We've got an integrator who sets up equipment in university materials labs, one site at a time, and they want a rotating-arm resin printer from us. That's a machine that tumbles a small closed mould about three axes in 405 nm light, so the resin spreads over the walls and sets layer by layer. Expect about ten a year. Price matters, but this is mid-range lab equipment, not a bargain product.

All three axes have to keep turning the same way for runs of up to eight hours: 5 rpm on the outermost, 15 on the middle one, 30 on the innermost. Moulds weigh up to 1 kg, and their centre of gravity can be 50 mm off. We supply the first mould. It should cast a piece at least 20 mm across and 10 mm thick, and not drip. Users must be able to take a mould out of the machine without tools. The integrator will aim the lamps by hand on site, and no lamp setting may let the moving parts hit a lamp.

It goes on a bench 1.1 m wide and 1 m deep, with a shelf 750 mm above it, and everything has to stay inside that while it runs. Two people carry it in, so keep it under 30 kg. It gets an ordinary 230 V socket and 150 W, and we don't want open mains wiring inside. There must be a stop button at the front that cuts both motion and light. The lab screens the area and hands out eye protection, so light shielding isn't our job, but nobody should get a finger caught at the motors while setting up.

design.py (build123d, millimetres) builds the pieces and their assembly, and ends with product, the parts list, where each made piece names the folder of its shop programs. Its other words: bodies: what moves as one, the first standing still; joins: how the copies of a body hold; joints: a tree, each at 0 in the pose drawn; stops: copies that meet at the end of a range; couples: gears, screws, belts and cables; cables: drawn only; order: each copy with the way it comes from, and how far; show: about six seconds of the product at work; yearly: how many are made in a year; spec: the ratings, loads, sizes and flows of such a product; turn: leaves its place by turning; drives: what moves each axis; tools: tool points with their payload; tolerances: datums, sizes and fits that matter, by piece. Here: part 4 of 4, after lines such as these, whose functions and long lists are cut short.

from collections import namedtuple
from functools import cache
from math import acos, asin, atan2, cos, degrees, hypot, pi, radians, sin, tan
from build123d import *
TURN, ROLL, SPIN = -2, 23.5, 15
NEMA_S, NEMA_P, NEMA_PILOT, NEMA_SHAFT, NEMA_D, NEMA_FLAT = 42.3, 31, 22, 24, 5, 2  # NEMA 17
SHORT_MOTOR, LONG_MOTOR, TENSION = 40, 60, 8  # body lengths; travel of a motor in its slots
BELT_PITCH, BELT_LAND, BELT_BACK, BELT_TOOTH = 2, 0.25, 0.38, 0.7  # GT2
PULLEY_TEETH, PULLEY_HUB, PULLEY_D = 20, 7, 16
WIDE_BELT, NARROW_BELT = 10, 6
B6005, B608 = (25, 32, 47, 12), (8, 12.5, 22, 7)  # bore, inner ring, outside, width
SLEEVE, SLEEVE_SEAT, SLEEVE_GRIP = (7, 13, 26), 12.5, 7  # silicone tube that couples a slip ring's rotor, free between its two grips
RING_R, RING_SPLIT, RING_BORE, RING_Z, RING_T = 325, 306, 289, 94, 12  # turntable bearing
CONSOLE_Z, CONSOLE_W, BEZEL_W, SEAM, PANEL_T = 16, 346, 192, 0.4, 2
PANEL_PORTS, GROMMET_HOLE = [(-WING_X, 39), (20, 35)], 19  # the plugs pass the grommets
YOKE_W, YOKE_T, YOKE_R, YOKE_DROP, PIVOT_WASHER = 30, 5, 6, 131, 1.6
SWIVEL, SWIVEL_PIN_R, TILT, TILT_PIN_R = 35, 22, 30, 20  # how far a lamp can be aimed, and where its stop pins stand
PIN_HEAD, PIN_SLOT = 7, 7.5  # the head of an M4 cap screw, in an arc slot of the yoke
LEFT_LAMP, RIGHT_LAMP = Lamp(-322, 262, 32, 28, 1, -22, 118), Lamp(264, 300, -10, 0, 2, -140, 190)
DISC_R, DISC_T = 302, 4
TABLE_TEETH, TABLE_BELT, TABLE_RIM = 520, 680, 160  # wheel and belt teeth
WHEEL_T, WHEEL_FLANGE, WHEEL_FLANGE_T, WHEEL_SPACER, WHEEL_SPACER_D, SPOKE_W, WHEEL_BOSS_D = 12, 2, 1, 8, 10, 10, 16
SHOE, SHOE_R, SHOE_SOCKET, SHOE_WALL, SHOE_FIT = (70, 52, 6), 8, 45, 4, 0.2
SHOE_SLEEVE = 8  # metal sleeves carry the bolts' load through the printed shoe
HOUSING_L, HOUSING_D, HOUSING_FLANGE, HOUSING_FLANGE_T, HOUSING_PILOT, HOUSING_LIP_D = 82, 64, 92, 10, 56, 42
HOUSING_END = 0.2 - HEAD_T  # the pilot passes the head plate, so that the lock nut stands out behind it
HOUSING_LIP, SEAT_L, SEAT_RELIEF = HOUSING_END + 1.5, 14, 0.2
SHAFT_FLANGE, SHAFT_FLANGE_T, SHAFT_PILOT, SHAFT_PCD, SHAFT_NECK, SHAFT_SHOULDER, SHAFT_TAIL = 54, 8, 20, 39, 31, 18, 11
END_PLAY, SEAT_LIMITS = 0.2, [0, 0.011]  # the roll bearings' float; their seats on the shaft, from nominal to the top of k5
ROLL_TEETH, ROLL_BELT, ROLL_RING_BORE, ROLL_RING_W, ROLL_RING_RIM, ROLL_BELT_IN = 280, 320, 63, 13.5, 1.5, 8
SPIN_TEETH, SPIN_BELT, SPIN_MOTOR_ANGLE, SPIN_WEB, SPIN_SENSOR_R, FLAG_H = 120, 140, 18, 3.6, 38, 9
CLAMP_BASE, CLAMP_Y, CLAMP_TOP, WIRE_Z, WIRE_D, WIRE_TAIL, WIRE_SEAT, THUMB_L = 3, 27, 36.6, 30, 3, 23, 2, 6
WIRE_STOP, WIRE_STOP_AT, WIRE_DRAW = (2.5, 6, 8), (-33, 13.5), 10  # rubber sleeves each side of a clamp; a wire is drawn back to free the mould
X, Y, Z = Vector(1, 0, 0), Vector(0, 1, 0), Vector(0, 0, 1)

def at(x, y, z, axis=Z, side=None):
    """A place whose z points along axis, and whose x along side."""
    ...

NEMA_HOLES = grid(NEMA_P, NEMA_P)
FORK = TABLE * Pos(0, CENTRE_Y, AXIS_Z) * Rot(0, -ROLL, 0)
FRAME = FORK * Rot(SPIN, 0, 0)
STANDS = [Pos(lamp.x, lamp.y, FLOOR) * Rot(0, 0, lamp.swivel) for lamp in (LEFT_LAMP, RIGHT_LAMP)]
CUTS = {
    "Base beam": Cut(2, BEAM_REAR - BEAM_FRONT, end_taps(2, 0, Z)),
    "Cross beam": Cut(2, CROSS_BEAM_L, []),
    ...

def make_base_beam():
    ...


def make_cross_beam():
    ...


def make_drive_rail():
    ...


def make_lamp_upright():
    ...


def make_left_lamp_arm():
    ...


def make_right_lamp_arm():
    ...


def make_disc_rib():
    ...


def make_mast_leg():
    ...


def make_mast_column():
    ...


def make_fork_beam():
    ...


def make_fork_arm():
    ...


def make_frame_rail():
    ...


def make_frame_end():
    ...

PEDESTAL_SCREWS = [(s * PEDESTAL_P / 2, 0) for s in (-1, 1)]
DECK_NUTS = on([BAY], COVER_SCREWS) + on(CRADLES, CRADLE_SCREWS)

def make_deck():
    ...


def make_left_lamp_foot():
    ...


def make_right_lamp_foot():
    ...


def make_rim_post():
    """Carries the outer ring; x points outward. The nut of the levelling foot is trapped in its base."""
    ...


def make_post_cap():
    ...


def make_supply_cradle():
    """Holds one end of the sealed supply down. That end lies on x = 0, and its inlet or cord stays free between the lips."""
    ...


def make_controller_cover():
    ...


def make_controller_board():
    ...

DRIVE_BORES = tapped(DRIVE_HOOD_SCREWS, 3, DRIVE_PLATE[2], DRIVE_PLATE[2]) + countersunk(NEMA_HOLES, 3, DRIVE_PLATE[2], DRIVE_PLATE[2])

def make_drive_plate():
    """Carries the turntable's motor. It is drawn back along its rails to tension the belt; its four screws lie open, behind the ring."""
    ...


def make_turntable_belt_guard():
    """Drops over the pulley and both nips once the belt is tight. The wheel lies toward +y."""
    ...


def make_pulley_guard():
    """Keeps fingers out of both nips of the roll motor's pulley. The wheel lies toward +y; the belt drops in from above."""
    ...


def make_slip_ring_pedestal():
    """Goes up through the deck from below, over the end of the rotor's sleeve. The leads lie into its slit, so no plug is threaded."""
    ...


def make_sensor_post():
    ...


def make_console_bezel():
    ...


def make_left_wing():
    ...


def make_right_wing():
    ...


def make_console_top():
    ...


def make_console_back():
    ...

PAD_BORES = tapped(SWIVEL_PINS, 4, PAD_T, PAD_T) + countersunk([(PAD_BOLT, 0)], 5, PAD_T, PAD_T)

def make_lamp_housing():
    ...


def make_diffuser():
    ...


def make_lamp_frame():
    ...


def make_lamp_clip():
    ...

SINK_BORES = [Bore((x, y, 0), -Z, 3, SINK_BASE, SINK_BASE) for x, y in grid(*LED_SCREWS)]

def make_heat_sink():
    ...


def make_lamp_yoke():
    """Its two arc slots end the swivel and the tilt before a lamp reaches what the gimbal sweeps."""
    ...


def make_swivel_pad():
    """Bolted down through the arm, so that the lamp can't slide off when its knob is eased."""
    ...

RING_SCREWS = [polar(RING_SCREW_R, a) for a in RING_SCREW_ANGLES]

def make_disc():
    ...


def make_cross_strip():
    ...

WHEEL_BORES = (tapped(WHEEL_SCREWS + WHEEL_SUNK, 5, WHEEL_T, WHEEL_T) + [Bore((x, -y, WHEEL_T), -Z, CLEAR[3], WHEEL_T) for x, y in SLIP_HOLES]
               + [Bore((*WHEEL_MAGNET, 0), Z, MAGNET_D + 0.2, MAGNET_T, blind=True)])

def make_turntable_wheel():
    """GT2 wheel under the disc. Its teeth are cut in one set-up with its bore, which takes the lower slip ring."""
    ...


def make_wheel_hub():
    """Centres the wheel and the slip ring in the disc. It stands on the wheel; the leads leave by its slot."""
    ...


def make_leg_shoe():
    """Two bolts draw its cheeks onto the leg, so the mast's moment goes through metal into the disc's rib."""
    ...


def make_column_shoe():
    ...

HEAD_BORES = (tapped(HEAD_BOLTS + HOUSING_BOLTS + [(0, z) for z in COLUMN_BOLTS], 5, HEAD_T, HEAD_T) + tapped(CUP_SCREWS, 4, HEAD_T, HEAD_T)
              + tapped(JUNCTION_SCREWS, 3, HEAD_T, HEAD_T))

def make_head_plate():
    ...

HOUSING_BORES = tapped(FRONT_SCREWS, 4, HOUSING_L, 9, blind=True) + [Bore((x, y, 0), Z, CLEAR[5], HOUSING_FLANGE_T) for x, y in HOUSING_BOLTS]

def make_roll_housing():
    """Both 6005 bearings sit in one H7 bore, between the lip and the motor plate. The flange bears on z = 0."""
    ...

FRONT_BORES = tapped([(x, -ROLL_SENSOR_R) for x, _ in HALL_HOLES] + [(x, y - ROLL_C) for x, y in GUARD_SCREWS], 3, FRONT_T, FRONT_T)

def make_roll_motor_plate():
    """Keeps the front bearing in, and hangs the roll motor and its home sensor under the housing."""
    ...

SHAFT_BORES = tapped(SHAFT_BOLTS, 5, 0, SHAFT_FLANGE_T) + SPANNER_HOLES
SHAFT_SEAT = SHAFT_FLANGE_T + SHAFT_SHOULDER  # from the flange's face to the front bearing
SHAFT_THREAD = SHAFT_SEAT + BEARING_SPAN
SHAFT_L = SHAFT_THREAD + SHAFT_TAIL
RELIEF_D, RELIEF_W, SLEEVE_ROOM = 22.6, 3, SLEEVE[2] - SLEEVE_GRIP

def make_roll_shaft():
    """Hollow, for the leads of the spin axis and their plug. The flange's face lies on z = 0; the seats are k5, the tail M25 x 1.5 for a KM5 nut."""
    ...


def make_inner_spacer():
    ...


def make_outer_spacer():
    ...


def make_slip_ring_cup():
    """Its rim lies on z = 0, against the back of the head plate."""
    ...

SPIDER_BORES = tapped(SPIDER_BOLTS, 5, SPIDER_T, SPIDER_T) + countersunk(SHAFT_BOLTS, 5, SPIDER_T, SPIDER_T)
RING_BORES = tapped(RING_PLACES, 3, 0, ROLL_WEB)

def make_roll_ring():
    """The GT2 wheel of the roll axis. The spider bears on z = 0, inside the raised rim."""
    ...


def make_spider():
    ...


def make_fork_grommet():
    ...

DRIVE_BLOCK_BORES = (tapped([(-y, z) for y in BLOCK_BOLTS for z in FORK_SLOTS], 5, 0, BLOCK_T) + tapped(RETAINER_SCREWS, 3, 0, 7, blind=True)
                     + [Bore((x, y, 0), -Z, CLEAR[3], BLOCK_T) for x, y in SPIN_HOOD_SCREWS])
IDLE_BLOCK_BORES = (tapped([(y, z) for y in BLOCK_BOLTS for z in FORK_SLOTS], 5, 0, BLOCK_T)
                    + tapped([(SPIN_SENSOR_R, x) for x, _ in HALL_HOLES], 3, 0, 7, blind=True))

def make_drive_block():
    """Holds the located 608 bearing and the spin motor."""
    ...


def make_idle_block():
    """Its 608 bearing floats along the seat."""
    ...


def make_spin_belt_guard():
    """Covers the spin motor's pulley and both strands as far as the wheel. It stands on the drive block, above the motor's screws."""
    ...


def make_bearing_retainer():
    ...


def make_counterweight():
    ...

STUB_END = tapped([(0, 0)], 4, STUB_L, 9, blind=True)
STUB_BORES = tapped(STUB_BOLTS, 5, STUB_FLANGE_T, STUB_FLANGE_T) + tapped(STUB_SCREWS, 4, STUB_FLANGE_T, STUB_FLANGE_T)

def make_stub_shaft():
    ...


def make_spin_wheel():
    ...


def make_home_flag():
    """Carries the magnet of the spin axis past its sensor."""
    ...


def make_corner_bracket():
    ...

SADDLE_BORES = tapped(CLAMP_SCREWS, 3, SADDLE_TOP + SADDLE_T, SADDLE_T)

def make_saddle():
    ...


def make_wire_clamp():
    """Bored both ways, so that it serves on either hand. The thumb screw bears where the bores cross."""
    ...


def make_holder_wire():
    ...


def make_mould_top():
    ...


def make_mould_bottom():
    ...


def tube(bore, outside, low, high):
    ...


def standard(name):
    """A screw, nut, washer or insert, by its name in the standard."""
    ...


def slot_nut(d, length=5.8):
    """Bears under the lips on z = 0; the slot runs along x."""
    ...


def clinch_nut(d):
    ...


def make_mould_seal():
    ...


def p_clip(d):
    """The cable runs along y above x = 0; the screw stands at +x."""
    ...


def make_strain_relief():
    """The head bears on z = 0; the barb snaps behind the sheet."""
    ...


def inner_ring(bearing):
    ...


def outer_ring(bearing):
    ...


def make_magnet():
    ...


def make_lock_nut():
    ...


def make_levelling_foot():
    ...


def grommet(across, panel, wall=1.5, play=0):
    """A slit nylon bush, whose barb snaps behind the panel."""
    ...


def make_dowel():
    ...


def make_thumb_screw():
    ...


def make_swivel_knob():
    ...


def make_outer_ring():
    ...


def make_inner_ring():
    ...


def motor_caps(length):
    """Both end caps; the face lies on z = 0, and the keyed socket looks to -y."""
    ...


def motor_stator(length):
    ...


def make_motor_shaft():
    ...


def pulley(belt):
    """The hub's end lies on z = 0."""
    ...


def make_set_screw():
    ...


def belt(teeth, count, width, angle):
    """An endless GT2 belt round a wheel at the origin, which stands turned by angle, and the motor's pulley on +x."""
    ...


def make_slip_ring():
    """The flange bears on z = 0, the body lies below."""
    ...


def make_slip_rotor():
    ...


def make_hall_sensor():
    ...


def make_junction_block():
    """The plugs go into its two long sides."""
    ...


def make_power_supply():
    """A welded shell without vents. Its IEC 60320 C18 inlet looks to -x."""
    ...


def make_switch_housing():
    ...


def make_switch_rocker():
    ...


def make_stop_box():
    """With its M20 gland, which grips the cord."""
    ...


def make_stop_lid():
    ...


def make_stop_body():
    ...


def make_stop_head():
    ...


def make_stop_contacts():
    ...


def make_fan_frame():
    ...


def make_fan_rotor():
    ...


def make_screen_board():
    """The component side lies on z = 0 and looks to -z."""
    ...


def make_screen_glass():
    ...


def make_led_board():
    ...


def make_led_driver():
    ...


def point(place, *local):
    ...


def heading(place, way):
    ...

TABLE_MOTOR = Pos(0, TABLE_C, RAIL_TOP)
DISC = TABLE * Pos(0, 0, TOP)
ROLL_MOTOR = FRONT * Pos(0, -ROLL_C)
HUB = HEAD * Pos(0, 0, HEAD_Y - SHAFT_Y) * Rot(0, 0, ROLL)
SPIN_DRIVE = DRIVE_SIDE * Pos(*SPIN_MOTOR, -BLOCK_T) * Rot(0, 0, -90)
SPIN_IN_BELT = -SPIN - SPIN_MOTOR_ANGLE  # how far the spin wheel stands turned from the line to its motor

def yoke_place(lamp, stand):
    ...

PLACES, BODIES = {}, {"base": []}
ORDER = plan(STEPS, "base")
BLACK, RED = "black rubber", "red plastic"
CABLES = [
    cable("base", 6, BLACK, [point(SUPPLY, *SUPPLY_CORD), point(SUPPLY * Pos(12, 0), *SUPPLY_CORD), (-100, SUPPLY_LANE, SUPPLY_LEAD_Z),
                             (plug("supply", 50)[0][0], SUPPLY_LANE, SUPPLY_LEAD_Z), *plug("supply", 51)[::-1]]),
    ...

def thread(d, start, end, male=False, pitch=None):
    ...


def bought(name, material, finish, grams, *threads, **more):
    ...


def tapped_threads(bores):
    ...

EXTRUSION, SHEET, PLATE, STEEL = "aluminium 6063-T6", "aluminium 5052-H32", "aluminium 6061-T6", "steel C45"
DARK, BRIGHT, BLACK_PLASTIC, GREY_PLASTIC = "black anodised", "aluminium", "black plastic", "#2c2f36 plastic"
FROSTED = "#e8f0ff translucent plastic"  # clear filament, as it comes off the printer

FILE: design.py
MADE = {
    **{name: (EXTRUSION, BRIGHT if name == "Mast leg" else DARK, cut.bores) for name, cut in CUTS.items()},
    "Deck": (SHEET, DARK), "Left lamp foot": (SHEET, DARK), "Right lamp foot": (SHEET, DARK),
    "Pulley guard": ("PETG", BLACK_PLASTIC), "Fork grommet": ("PA12", BLACK_PLASTIC),
    "Rim post": ("PETG", BLACK_PLASTIC), "Post cap": ("PETG", BLACK_PLASTIC), "Supply cradle": ("PETG", BLACK_PLASTIC),
    "Controller board": ("FR4", "green plastic"), "Controller cover": (SHEET, DARK),
    "Drive plate": (SHEET, BRIGHT, DRIVE_BORES), "Turntable belt guard": ("PETG", BLACK_PLASTIC), "Sensor post": ("PETG", BLACK_PLASTIC),
    "Slip ring pedestal": ("PETG", BLACK_PLASTIC), "Console back": (SHEET, DARK),
    "Console top": (SHEET, "#101828 paint"), "Console bezel": ("PETG", BLACK_PLASTIC),
    "Left wing": ("PETG", GREY_PLASTIC), "Right wing": ("PETG", GREY_PLASTIC),
    "Lamp housing": (SHEET, DARK), "Diffuser": ("acrylic", "#e4fbff plastic"),
    "Lamp frame": (SHEET, "#b4c4e0 paint"), "Lamp clip": ("ASA", BLACK_PLASTIC),
    "Heat sink": (EXTRUSION, DARK, SINK_BORES), "Lamp yoke": (SHEET, DARK), "Swivel pad": (SHEET, DARK, PAD_BORES),
    "Disc": (SHEET, BRIGHT), "Cross strip": (SHEET, DARK), "Turntable wheel": (PLATE, BRIGHT, WHEEL_BORES),
    "Wheel hub": ("PETG", BLACK_PLASTIC), "Leg shoe": (PLATE, DARK), "Column shoe": ("PETG", BLACK_PLASTIC),
    "Head plate": (SHEET, DARK, HEAD_BORES), "Roll housing": (PLATE, DARK, HOUSING_BORES),
    "Roll motor plate": (SHEET, DARK, FRONT_BORES), "Roll shaft": (STEEL, "steel", SHAFT_BORES),
    "Inner spacer": (PLATE, BRIGHT), "Outer spacer": (PLATE, BRIGHT), "Slip ring cup": ("PETG", BLACK_PLASTIC),
    "Roll ring": (PLATE, DARK, RING_BORES), "Spider": (SHEET, DARK, SPIDER_BORES),
    "Drive block": (PLATE, DARK, DRIVE_BLOCK_BORES), "Idle block": (PLATE, DARK, IDLE_BLOCK_BORES),
    "Bearing retainer": (SHEET, DARK), "Counterweight": ("mild steel S235", "blackened steel"),
    "Stub shaft": (STEEL, "steel", STUB_BORES + STUB_END), "Spin wheel": (PLATE, DARK), "Spin belt guard": ("PETG", BLACK_PLASTIC),
    "Home flag": ("PETG", BLACK_PLASTIC), "Corner bracket": ("PETG", "#2f8f94 plastic"),
    "Saddle": (SHEET, DARK, SADDLE_BORES), "Wire clamp": ("PETG", BLACK_PLASTIC), "Holder wire": ("spring steel", "blackened steel"),
    "Mould top": ("PETG", FROSTED), "Mould bottom": ("PETG", FROSTED),
}
STANDARDS = {"Button screw": "ISO7380", "Cap screw": "ISO4762", "Countersunk screw": "ISO10642",
             "Tapping screw": "TAPPING", "Set screw": "ISO4026", "Nut": "ISO4032",
             "Thin nut": "ISO4035", "Washer": "ISO7089", "Insert": "INSERT", "Standoff": "STANDOFF", "Clinch nut": "CLINCH", "Dowel": "ISO2338"}
HARDWARE = {name: f"{STANDARDS[kind]} {size}" for name in PLACES for kind, _, size in [name.partition(",")[0].rpartition(" ")] if kind in STANDARDS}
MOTOR_THREADS = [thread(3, (x, y, 0), (x, y, -4.5)) for x, y in NEMA_HOLES]
PULLEY_THREAD = thread(3, (PULLEY_D / 2, 0, PULLEY_HUB / 2), (NEMA_D / 2, 0, PULLEY_HUB / 2))
MOTORS = {"Short": ("NEMA 17 stepper motor with keyed socket, 42 x 40, D shaft 5, 0.42 N m, 1.5 A", 223),
          "Long": ("NEMA 17 stepper motor with keyed socket, 42 x 60, D shaft 5, 0.65 N m, 1.5 A", 420)}
BELTS = {"Turntable": (TABLE_BELT, WIDE_BELT), "Roll": (ROLL_BELT, WIDE_BELT), "Spin": (SPIN_BELT, NARROW_BELT)}
LAZY_SUSAN, CAPSULE = "aluminium turntable ball bearing ring 650 x 578 x 12, 100 kg", "capsule slip ring 22 mm with flange, 12 ways, 2 A"
STOP_STATION = "emergency stop in a bench box 68 x 68 with M20 gland, 40 mm head, twist release, 1 NC, 24 V 3 A"
ROCKER = "snap-in rocker switch 25 x 31 with 6.3 mm tabs, 1-pole, 16 A at 24 V DC"
COOLER, DISPLAY = "axial fan 40 x 40 x 10, 24 V, 11 m3/h", "serial touch screen module 4 inch, 480 x 320, 5 V 1 W"
BOUGHT = {
    **{name: {"bought": code} for name, code in HARDWARE.items()},
    **{f"{kind} motor {part}": entry for kind, (name, grams) in MOTORS.items() for part, entry in (
        ("caps", bought(name, "aluminium", BLACK_PLASTIC, 53, *MOTOR_THREADS)),
        ("stator", bought(name, "steel", "black paint", grams)), ("shaft", bought(name, "steel", "steel", 4)))},
    **{f"{kind} pulley": bought(f"timing pulley GT2, 20 teeth, {width} mm belt, bore 5", "aluminium", BRIGHT, 6, PULLEY_THREAD)
       for kind, width in (("Wide", WIDE_BELT), ("Narrow", NARROW_BELT))},
    **{f"{axis} belt": bought(f"timing belt round-tooth 2 mm, {width} wide, endless, {teeth * BELT_PITCH} long, {teeth} teeth",
                              "rubber", BLACK, round(teeth * width / 350), flexible=True)
       for axis, (teeth, width) in BELTS.items()},
    **{f"{axis} bearing {ring} ring": {"bought": f"BEARING {size}"} for axis, size in (("Roll", 6005), ("Spin", 608)) for ring in ("outer", "inner")},
    **{f"{where} grommet": bought(f"nylon snap-in grommet, {GROMMET_HOLE} mm hole, bore 16, {panel} mm panel", "PA6", BLACK_PLASTIC, 1)
       for where, panel in (("Console", PANEL_T), ("Disc", DISC_T))},
    **{f"Cable clip {d}": bought(f"nylon P-clip {d} mm, 10 wide, M4, black", "PA6", BLACK_PLASTIC, 0.6, flexible=True) for d in (3, 4, 5, 6)},
    "Strain relief": bought("strain relief bushing, hole 10 x 9, round cord 5", "PA6", BLACK_PLASTIC, 1),
    "Rotor sleeve": bought("silicone tube {} x {}, cut {} long".format(*SLEEVE), "silicone", "white plastic", 3),
    "Wire stop": bought("silicone tube {} x {}, cut {} long, black".format(*WIRE_STOP), "silicone", BLACK, 0.2),
    "Wheel spacer": bought(f"aluminium round spacer M5 x {WHEEL_SPACER}, plain, outside {WHEEL_SPACER_D}", "aluminium", BRIGHT, 1.2),
    "Shoe sleeve": bought(f"aluminium round spacer M5 x {SHOE[2]}, plain, outside {SHOE_SLEEVE}", "aluminium", BRIGHT, 0.5),
    "Mould seal": {"bought": "ORING 29x1.5", "material": "silicone", "finish": "white plastic"},
    "Magnet": {"bought": "MAGNET 6x3"},
    "Large washer M4": bought("large or penny washer ISO7093 M4, 12 x 1, zinc steel", "steel", "zinc steel", 1),
    "Large washer M5": bought("large or penny washer ISO7093 M5, 15 x 1, zinc steel", "steel", "zinc steel", 1),
    "Fender washer M5": bought("large or penny washer M5, 20 x 1.2, zinc steel", "steel", "zinc steel", 3),
    "Heavy washer M5": bought("heavy washer DIN 7349 M5, 15 x 2, black steel", "steel", "blackened steel", 2.4),
    "Slot nut": bought("hammer nut for profile 20, slot 6, M5, steel", "steel", "zinc steel", 1, thread(5, (0, 0, 1.3), (0, 0, -3.1))),
    **{f"Slot nut M{d}": bought(f"hammer nut for profile 20, slot 6, M{d}, steel", "steel", "zinc steel", 1, thread(d, (0, 0, 1.3), (0, 0, -3.1)))
       for d in (3, 4)},
    "Long slot nut": bought("slide-in nut for profile 20, slot 6, M5, 20 long", "steel", "zinc steel", 5, thread(5, (0, 0, 1.3), (0, 0, -3.1))),
    "Levelling foot": bought("levelling foot, fixed base M8 x 30, base 30, 100 kg", "steel",
                             BLACK_PLASTIC, 17, thread(8, (0, 0, 0), (0, 0, 30), True)),
    "Lock nut": bought("shaft lock nut KM5, M25 x 1.5, self-locking", "steel", "steel", 28, thread(25, (0, 0, 0), (0, 0, 7), pitch=1.5)),
    "Thumb screw": bought("knurled thumb screw M3 x 6, cone point", "steel", "blackened steel", 2, thread(3, (0, 0, 0), (0, 0, -THUMB_L), True)),
    "Swivel knob": bought("wing knob with steel stud M5 x 16", "PA6", BLACK_PLASTIC, 9, thread(5, (0, 0, 0), (0, 0, -16), True)),
    "Outer ring": bought(LAZY_SUSAN, "aluminium", BRIGHT, 1200),
    "Inner ring": bought(LAZY_SUSAN, "aluminium", BRIGHT, 1150, *[thread(5, (x, y, RING_T), (x, y, 0)) for x, y in RING_SCREWS]),
    "Slip ring": bought(CAPSULE, "ABS", BLACK_PLASTIC, 22), "Slip ring rotor": bought(CAPSULE, "ABS", BLACK_PLASTIC, 4),
    "Home sensor": bought("Hall switch in a flat two-hole housing, 5 V, open collector", "ABS", BLACK_PLASTIC, 2),
    "Junction block": bought("junction block with keyed sockets, 12 poles, 2 A, with flanges", "PA6", BLACK_PLASTIC, 12),
    "Power supply": bought("desktop power supply 230 V to 24 V, 8.3 A, 200 W, sealed, double insulated (class II), C18 inlet, 170 x 80 x 35",
                           "PC", BLACK_PLASTIC, 700),
    "Switch housing": bought(ROCKER, "PA6", BLACK_PLASTIC, 9.4), "Switch rocker": bought(ROCKER, "PA6", BLACK_PLASTIC, 3.1),
    "Stop box": bought(STOP_STATION, "PC", GREY_PLASTIC, 60), "Stop box lid": bought(STOP_STATION, "PC", "yellow plastic", 40),
    "Stop button body": bought(STOP_STATION, "PA6", BLACK_PLASTIC, 14), "Stop button head": bought(STOP_STATION, "PA6", RED, 14),
    "Stop button contacts": bought(STOP_STATION, "PA6", GREY_PLASTIC, 14),
    "Fan frame": bought(COOLER, "PBT-GF30", BLACK_PLASTIC, 10), "Fan rotor": bought(COOLER, "PBT-GF30", BLACK_PLASTIC, 7),
    "Screen board": bought(DISPLAY, "FR4", "green plastic", 35), "Screen glass": bought(DISPLAY, "glass", "#5f8fe8 plastic", 45),
    "LED board": bought("UV LED board 405 nm 45 W on aluminium core, 220 x 120", "aluminium", "white paint", 120),
    "LED driver": bought("potted step-up constant-current LED driver, 24 V in, 27 V 1.05 A out", "ABS", BLACK_PLASTIC, 45),
}
PIECES = {name: {"folder": name.lower().replace(" ", "_"), "material": material,
                 "finish": finish, **({"threads": tapped_threads(bores[0])} if bores else {})}
          for name, (material, finish, *bores) in MADE.items()} | BOUGHT
PIECES["Roll shaft"]["threads"].append(thread(25, (0, 0, 0.5 - SHAFT_THREAD - RELIEF_W), (0, 0, -SHAFT_L), True, 1.5))


def placed(name, shape):
    return [place * shape for place in PLACES[name]]


def hardware(name):
    return placed(name, standard(HARDWARE[name]))


if __name__ == "__main__":
    assembly = Compound(children=[
        *placed("Deck", make_deck()),  # Deck
        *placed("Base beam", make_base_beam()),  # Base beam
        *placed("Cross beam", make_cross_beam()),  # Cross beam
        *placed("Drive rail", make_drive_rail()),  # Drive rail
        *placed("Left lamp foot", make_left_lamp_foot()),  # Left lamp foot
        *placed("Right lamp foot", make_right_lamp_foot()),  # Right lamp foot
        *placed("Rim post", make_rim_post()),  # Rim post
        *placed("Supply cradle", make_supply_cradle()),  # Supply cradle
        *placed("Controller board", make_controller_board()),  # Controller board
        *placed("Controller cover", make_controller_cover()),  # Controller cover
        *placed("Slip ring pedestal", make_slip_ring_pedestal()),  # Slip ring pedestal
        *placed("Sensor post", make_sensor_post()),  # Sensor post
        *placed("Drive plate", make_drive_plate()),  # Drive plate
        *placed("Turntable belt guard", make_turntable_belt_guard()),  # Turntable belt guard
        *placed("Pulley guard", make_pulley_guard()),  # Pulley guard
        *placed("Console back", make_console_back()),  # Console back
        *placed("Console bezel", make_console_bezel()),  # Console bezel
        *placed("Left wing", make_left_wing()),  # Left wing
        *placed("Right wing", make_right_wing()),  # Right wing
        *placed("Console top", make_console_top()),  # Console top
        *placed("Post cap", make_post_cap()),  # Post cap
        *placed("Disc", make_disc()),  # Disc
        *placed("Disc rib", make_disc_rib()),  # Disc rib
        *placed("Turntable wheel", make_turntable_wheel()),  # Turntable wheel
        *placed("Wheel hub", make_wheel_hub()),  # Wheel hub
        *placed("Cross strip", make_cross_strip()),  # Cross strip
        *placed("Leg shoe", make_leg_shoe()),  # Leg shoe
        *placed("Column shoe", make_column_shoe()),  # Column shoe
        *placed("Mast leg", make_mast_leg()),  # Mast leg
        *placed("Mast column", make_mast_column()),  # Mast column
        *placed("Head plate", make_head_plate()),  # Head plate
        *placed("Roll housing", make_roll_housing()),  # Roll housing
        *placed("Outer spacer", make_outer_spacer()),  # Outer spacer
        *placed("Inner spacer", make_inner_spacer()),  # Inner spacer
        *placed("Roll motor plate", make_roll_motor_plate()),  # Roll motor plate
        *placed("Roll shaft", make_roll_shaft()),  # Roll shaft
        *placed("Slip ring cup", make_slip_ring_cup()),  # Slip ring cup
        *placed("Roll ring", make_roll_ring()),  # Roll ring
        *placed("Spider", make_spider()),  # Spider
        *placed("Fork beam", make_fork_beam()),  # Fork beam
        *placed("Fork grommet", make_fork_grommet()),  # Fork grommet
        *placed("Fork arm", make_fork_arm()),  # Fork arm
        *placed("Counterweight", make_counterweight()),  # Counterweight
        *placed("Frame rail", make_frame_rail()),  # Frame rail
        *placed("Frame end", make_frame_end()),  # Frame end
        *placed("Corner bracket", make_corner_bracket()),  # Corner bracket
        *placed("Stub shaft", make_stub_shaft()),  # Stub shaft
        *placed("Spin wheel", make_spin_wheel()),  # Spin wheel
        *placed("Home flag", make_home_flag()),  # Home flag
        *placed("Saddle", make_saddle()),  # Saddle
        *placed("Wire clamp", make_wire_clamp()),  # Wire clamp
        *placed("Holder wire", make_holder_wire()),  # Holder wire
        *placed("Mould bottom", make_mould_bottom()),  # Mould bottom
        *placed("Mould top", make_mould_top()),  # Mould top
        *placed("Drive block", make_drive_block()),  # Drive block
        *placed("Bearing retainer", make_bearing_retainer()),  # Bearing retainer
        *placed("Spin belt guard", make_spin_belt_guard()),  # Spin belt guard
        *placed("Idle block", make_idle_block()),  # Idle block
        *placed("Lamp upright", make_lamp_upright()),  # Lamp upright
        *placed("Left lamp arm", make_left_lamp_arm()),  # Left lamp arm
        *placed("Swivel pad", make_swivel_pad()),  # Swivel pad
        *placed("Lamp yoke", make_lamp_yoke()),  # Lamp yoke
        *placed("Lamp housing", make_lamp_housing()),  # Lamp housing
        *placed("Heat sink", make_heat_sink()),  # Heat sink
        *placed("Diffuser", make_diffuser()),  # Diffuser
        *placed("Lamp frame", make_lamp_frame()),  # Lamp frame
        *placed("Lamp clip", make_lamp_clip()),  # Lamp clip
        *placed("Right lamp arm", make_right_lamp_arm()),  # Right lamp arm
        *placed("Clinch nut M4", clinch_nut(4)),  # Clinch nut M4
        *placed("Slot nut", slot_nut(5)),  # Slot nut
        *placed("Slot nut M4", slot_nut(4)),  # Slot nut M4
        *placed("Slot nut M3", slot_nut(3)),  # Slot nut M3
        *placed("Cable clip 6", p_clip(6)),  # Cable clip 6
        *placed("Cable clip 5", p_clip(5)),  # Cable clip 5
        *placed("Cable clip 4", p_clip(4)),  # Cable clip 4
        *placed("Levelling foot", make_levelling_foot()),  # Levelling foot
        *placed("Power supply", make_power_supply()),  # Power supply
        *placed("Fan frame", make_fan_frame()),  # Fan frame
        *placed("Fan rotor", make_fan_rotor()),  # Fan rotor
        *placed("Stop box", make_stop_box()),  # Stop box
        *placed("Stop box lid", make_stop_lid()),  # Stop box lid
        *placed("Stop button body", make_stop_body()),  # Stop button body
        *placed("Stop button head", make_stop_head()),  # Stop button head
        *placed("Stop button contacts", make_stop_contacts()),  # Stop button contacts
        *placed("Slip ring", make_slip_ring()),  # Slip ring
        *placed("Slip ring rotor", make_slip_rotor()),  # Slip ring rotor
        *placed("Home sensor", make_hall_sensor()),  # Home sensor
        *placed("Short motor caps", motor_caps(SHORT_MOTOR)),  # Short motor caps
        *placed("Short motor stator", motor_stator(SHORT_MOTOR)),  # Short motor stator
        *placed("Short motor shaft", make_motor_shaft()),  # Short motor shaft
        *placed("Wide pulley", pulley(WIDE_BELT)),  # Wide pulley
        *placed("Set screw M3x5, thread lock", make_set_screw()),  # Set screw M3x5, thread lock
        *placed("Console grommet", grommet(GROMMET_HOLE, PANEL_T)),  # Console grommet
        *placed("Screen board", make_screen_board()),  # Screen board
        *placed("Screen glass", make_screen_glass()),  # Screen glass
        *placed("Switch housing", make_switch_housing()),  # Switch housing
        *placed("Switch rocker", make_switch_rocker()),  # Switch rocker
        *placed("Outer ring", make_outer_ring()),  # Outer ring
        *placed("Inner ring", make_inner_ring()),  # Inner ring
        *placed("Dowel 5x16", make_dowel()),  # Dowel 5x16
        *placed("Rotor sleeve", tube(*SLEEVE[:2], 0, SLEEVE[2])),  # Rotor sleeve
        *placed("Magnet", make_magnet()),  # Magnet
        *placed("Large washer M5", tube(5.3, 15, 0, 1)),  # Large washer M5
        *placed("Fender washer M5", tube(5.3, 20, 0, 1.2)),  # Fender washer M5
        *placed("Disc grommet", grommet(GROMMET_HOLE, DISC_T)),  # Disc grommet
        *placed("Wheel spacer", tube(5.3, WHEEL_SPACER_D, 0, WHEEL_SPACER)),  # Wheel spacer
        *placed("Shoe sleeve", tube(5.3, SHOE_SLEEVE, 0, SHOE[2])),  # Shoe sleeve
        *placed("Heavy washer M5", tube(5.3, 15, 0, 2)),  # Heavy washer M5
        *placed("Junction block", make_junction_block()),  # Junction block
        *placed("Roll bearing outer ring", outer_ring(B6005)),  # Roll bearing outer ring
        *placed("Roll bearing inner ring", inner_ring(B6005)),  # Roll bearing inner ring
        *placed("Long motor caps", motor_caps(LONG_MOTOR)),  # Long motor caps
        *placed("Long motor stator", motor_stator(LONG_MOTOR)),  # Long motor stator
        *placed("Long motor shaft", make_motor_shaft()),  # Long motor shaft
        *placed("Lock nut", make_lock_nut()),  # Lock nut
        *placed("Roll belt", belt(ROLL_TEETH, ROLL_BELT, WIDE_BELT, ROLL)),  # Roll belt
        *placed("Cable clip 3", p_clip(3)),  # Cable clip 3
        *placed("Turntable belt", belt(TABLE_TEETH, TABLE_BELT, WIDE_BELT, TURN)),  # Turntable belt
        *placed("Mould seal", make_mould_seal()),  # Mould seal
        *placed("Thumb screw", make_thumb_screw()),  # Thumb screw
        *placed("Wire stop", tube(*WIRE_STOP[:2], 0, WIRE_STOP[2])),  # Wire stop
        *placed("Spin bearing outer ring", outer_ring(B608)),  # Spin bearing outer ring
        *placed("Spin bearing inner ring", inner_ring(B608)),  # Spin bearing inner ring
        *placed("Narrow pulley", pulley(NARROW_BELT)),  # Narrow pulley
        *placed("Spin belt", belt(SPIN_TEETH, SPIN_BELT, NARROW_BELT, SPIN_IN_BELT)),  # Spin belt
        *placed("Large washer M4", tube(4.3, 12, 0, 1)),  # Large washer M4
        *placed("Long slot nut", slot_nut(5, 20)),  # Long slot nut
        *placed("Swivel knob", make_swivel_knob()),  # Swivel knob
        *placed("Clinch nut M6", clinch_nut(6)),  # Clinch nut M6
        *placed("Strain relief", make_strain_relief()),  # Strain relief
        *placed("LED board", make_led_board()),  # LED board
        *placed("LED driver", make_led_driver()),  # LED driver
        *hardware("Button screw M3x6"),  # Button screw M3x6
        *hardware("Button screw M3x8"),  # Button screw M3x8
        *hardware("Button screw M3x10, thread lock"),  # Button screw M3x10, thread lock
        *hardware("Button screw M3x16"),  # Button screw M3x16
        *hardware("Button screw M4x8"),  # Button screw M4x8
        *hardware("Button screw M4x8, nylon patch"),  # Button screw M4x8, nylon patch
        *hardware("Button screw M4x12, thread lock"),  # Button screw M4x12, thread lock
        *hardware("Button screw M4x25"),  # Button screw M4x25
        *hardware("Button screw M5x8"),  # Button screw M5x8
        *hardware("Button screw M5x8, thread lock"),  # Button screw M5x8, thread lock
        *hardware("Button screw M5x12"),  # Button screw M5x12
        *hardware("Button screw M5x16"),  # Button screw M5x16
        *hardware("Button screw M5x20"),  # Button screw M5x20
        *hardware("Button screw M5x25"),  # Button screw M5x25
        *hardware("Button screw M5x30"),  # Button screw M5x30
        *hardware("Button screw M5x30, nylon patch"),  # Button screw M5x30, nylon patch
        *hardware("Button screw M5x40"),  # Button screw M5x40
        *hardware("Button screw M5x45"),  # Button screw M5x45
        *hardware("Button screw M5x50"),  # Button screw M5x50
        *hardware("Cap screw M4x5, thread lock"),  # Cap screw M4x5, thread lock
        *hardware("Cap screw M5x16"),  # Cap screw M5x16
        *hardware("Cap screw M6x12"),  # Cap screw M6x12
        *hardware("Countersunk screw M3x6"),  # Countersunk screw M3x6
        *hardware("Countersunk screw M5x8"),  # Countersunk screw M5x8
        *hardware("Countersunk screw M5x12, thread lock"),  # Countersunk screw M5x12, thread lock
        *hardware("Countersunk screw M5x35"),  # Countersunk screw M5x35
        *hardware("Countersunk screw M5x40"),  # Countersunk screw M5x40
        *hardware("Countersunk screw M5x45"),  # Countersunk screw M5x45
        *hardware("Countersunk screw M5x60"),  # Countersunk screw M5x60
        *hardware("Insert M3x4"),  # Insert M3x4
        *hardware("Insert M5x7"),  # Insert M5x7
        *hardware("Nut M3"),  # Nut M3
        *hardware("Nut M5"),  # Nut M5
        *hardware("Nut M8"),  # Nut M8
        *hardware("Standoff M3x12"),  # Standoff M3x12
        *hardware("Tapping screw 2.9x9.5"),  # Tapping screw 2.9x9.5
        *hardware("Tapping screw 2.9x19"),  # Tapping screw 2.9x19
        *hardware("Tapping screw 2.9x22"),  # Tapping screw 2.9x22
        *hardware("Tapping screw 4.2x13"),  # Tapping screw 4.2x13
        *hardware("Thin nut M8"),  # Thin nut M8
        *hardware("Washer M4"),  # Washer M4
        *hardware("Washer M5"),  # Washer M5
        *hardware("Washer M6"),  # Washer M6
    ])


def pairs(piece, first, hosts, how):
    """Joins copies of a piece, from number first on, to the hosts in turn."""
    return [[f"{piece}-{first + k}", host, how] for k, host in enumerate(hosts)]


def every(piece):
    return [f"{piece}-{k + 1}" for k in range(len(PLACES[piece]))]


def hinge(name, parent, child, place):
    return {"name": name, "type": "hinge", "on": parent, "moves": child, "at": point(place, 0, 0, 0), "axis": heading(place, Z)}


def lamp_axes(k, side, lamp, stand):
    """The swivel and the tilt of lamp k, each with the two ends of its slot and the screw that clamps it."""
    yoke, swivel_play, tilt_play = yoke_place(lamp, stand), *[round(degrees((PIN_SLOT - PIN_HEAD) / 2 / r), 2) for r in (SWIVEL_PIN_R, TILT_PIN_R)]
    start = 0 if lamp is LEFT_LAMP else -SWIVEL
    return [hinge(f"{side} swivel", "base", f"{side} yoke", yoke)
            | {"range": [start - swivel_play, start + SWIVEL + swivel_play], "holds_by": [f"Swivel knob-{k}", f"Lamp yoke-{k}"]},
            hinge(f"{side} tilt", f"{side} yoke", f"{side} lamp", yoke * at(0, 0, YOKE_DROP, -X))
            | {"range": [-lamp.tilt - tilt_play, TILT - lamp.tilt + tilt_play], "holds_by": [f"Cap screw M6x12-{2 * k}", f"Lamp yoke-{k}"]}]


LAMP_AXES = lamp_axes(1, "left", LEFT_LAMP, STANDS[0]) + lamp_axes(2, "right", RIGHT_LAMP, STANDS[1])

product = {
    "name": "Rotating-arm resin printer",
    "yearly": 10,
    "pieces": PIECES,
    "bodies": BODIES,
    "joins": [
        *pairs("Standoff M3x12", 1, ["Deck-1"] * 4, "press"),
        # The inserts are set with heat
        *pairs("Insert M5x7", 1, every("Rim post"), "press"),
        *pairs("Insert M3x4", 1, ["Console bezel-1"] * 4 + every("Wire clamp") + ["Mould top-1"] * 2, "press"),
        *pairs("Clinch nut M4", 1, ["Deck-1"] * len(DECK_NUTS + PEDESTAL_SCREWS) + every("Lamp housing"), "press"),
        *pairs("Dowel 5x16", 1, ["Inner ring-1"] * 2, "glue"),
        *pairs("Wire stop", 1, every("Holder wire") * 2, "press"),
        *pairs("Clinch nut M6", 1, sorted(every("Lamp housing") * 2), "press"),
        *pairs("Magnet", 1, ["Turntable wheel-1", "Roll ring-1", "Home flag-1"], "glue"),
        *pairs("Rotor sleeve", 1, ["Slip ring pedestal-1", "Roll shaft-1"], "press"),
        *pairs("Rotor sleeve", 1, every("Slip ring rotor"), "press"),
        *pairs("Console grommet", 1, ["Console back-1"] * 2, "snap"),
        *pairs("Strain relief", 1, every("Lamp housing"), "snap"),
        ["Disc grommet-1", "Disc-1", "snap"],
        ["Fork grommet-1", "Fork beam-1", "snap"],
        ["Switch housing-1", "Left wing-1", "snap"],
    ],
    # All three axes are endless. Each lamp is aimed by hand between its stops, and clamped by its knob and its two pivot screws.
    "joints": [
        hinge("turn", "base", "turntable", DISC), hinge("roll", "turntable", "fork", HUB), hinge("spin", "fork", "frame", FORK * at(0, 0, 0, X)),
        hinge("turn rotor", "base", "turn rotor", TABLE_MOTOR),
        hinge("roll rotor", "turntable", "roll rotor", ROLL_MOTOR), hinge("spin rotor", "fork", "spin rotor", SPIN_DRIVE),
        *LAMP_AXES,
    ],
    "stops": [{"joint": axis["name"], "at": end, "between": [pin, f"Lamp yoke-{k // 2 + 1}"]}
              for k, (axis, pin) in enumerate(zip(LAMP_AXES, every("Cap screw M4x5, thread lock"))) for end in axis["range"]],
    "couples": [
        {"follows": "turn rotor", "drive": "turn", "between": ["Wide pulley-1", "Turntable wheel-1"], "belt": "Turntable belt-1"},
        {"follows": "roll rotor", "drive": "roll", "between": ["Wide pulley-2", "Roll ring-1"], "belt": "Roll belt-1"},
        {"follows": "spin rotor", "drive": "spin", "between": ["Narrow pulley-1", "Spin wheel-1"], "belt": "Spin belt-1"},
    ],
    # Rated by what the belts pull. Peak: 0.27 N m (short motor) or 0.41 N m (long motor) at speed, times 26, 14 and 6, less 5%.
    "drives": [
        {"joint": "turn", "by": ["Short motor stator-1", "Short motor shaft-1"], "rated": 5, "peak": 6.5, "speed": 30},
        {"joint": "roll", "by": ["Long motor stator-1", "Long motor shaft-1"], "rated": 3.8, "peak": 5.4, "speed": 90},
        {"joint": "spin", "by": ["Short motor stator-2", "Short motor shaft-2"], "rated": 1, "peak": 1.5, "speed": 180},
    ],
    "tools": [{"on": "Mould top-1", "at": point(FRAME, 0, 0, 0), "payload_kg": 1}],
    "tolerances": {
        "Roll shaft": {"general": "ISO 2768-mK", "datums": [[SHAFT_NECK / 2 - 1, 0, -SHAFT_SEAT], [B6005[0] / 2, 0, -SHAFT_SEAT - SEAT_L / 2]],
                       "features": [{"at": [B6005[0] / 2, 0, z], "size": SEAT_LIMITS, "ra": 0.4} for z in (-SHAFT_SEAT - SEAT_L / 2, SEAT_L / 2 - SHAFT_THREAD)]},
        "Roll housing": {"general": "ISO 2768-mK", "datums": [[HOUSING_FLANGE / 2 - 2, 0, 0], [HOUSING_PILOT / 2, 0, HOUSING_END / 2]],
                         "features": [{"at": [B6005[2] / 2, 0, z], "size": "H7", "ra": 0.8} for z in (HOUSING_LIP + SEAT_L / 2, HOUSING_L - SEAT_L / 2)]},
    },
    "cables": CABLES,
    "order": ORDER,
    "show": [{"light": True, "seconds": 0.5}, {"move": {"turn": 180, "roll": 360, "spin": 720}, "seconds": 6, "steady": True}],
    "spec": {"grams": 20500, "volts": 230, "watts": 150},
}
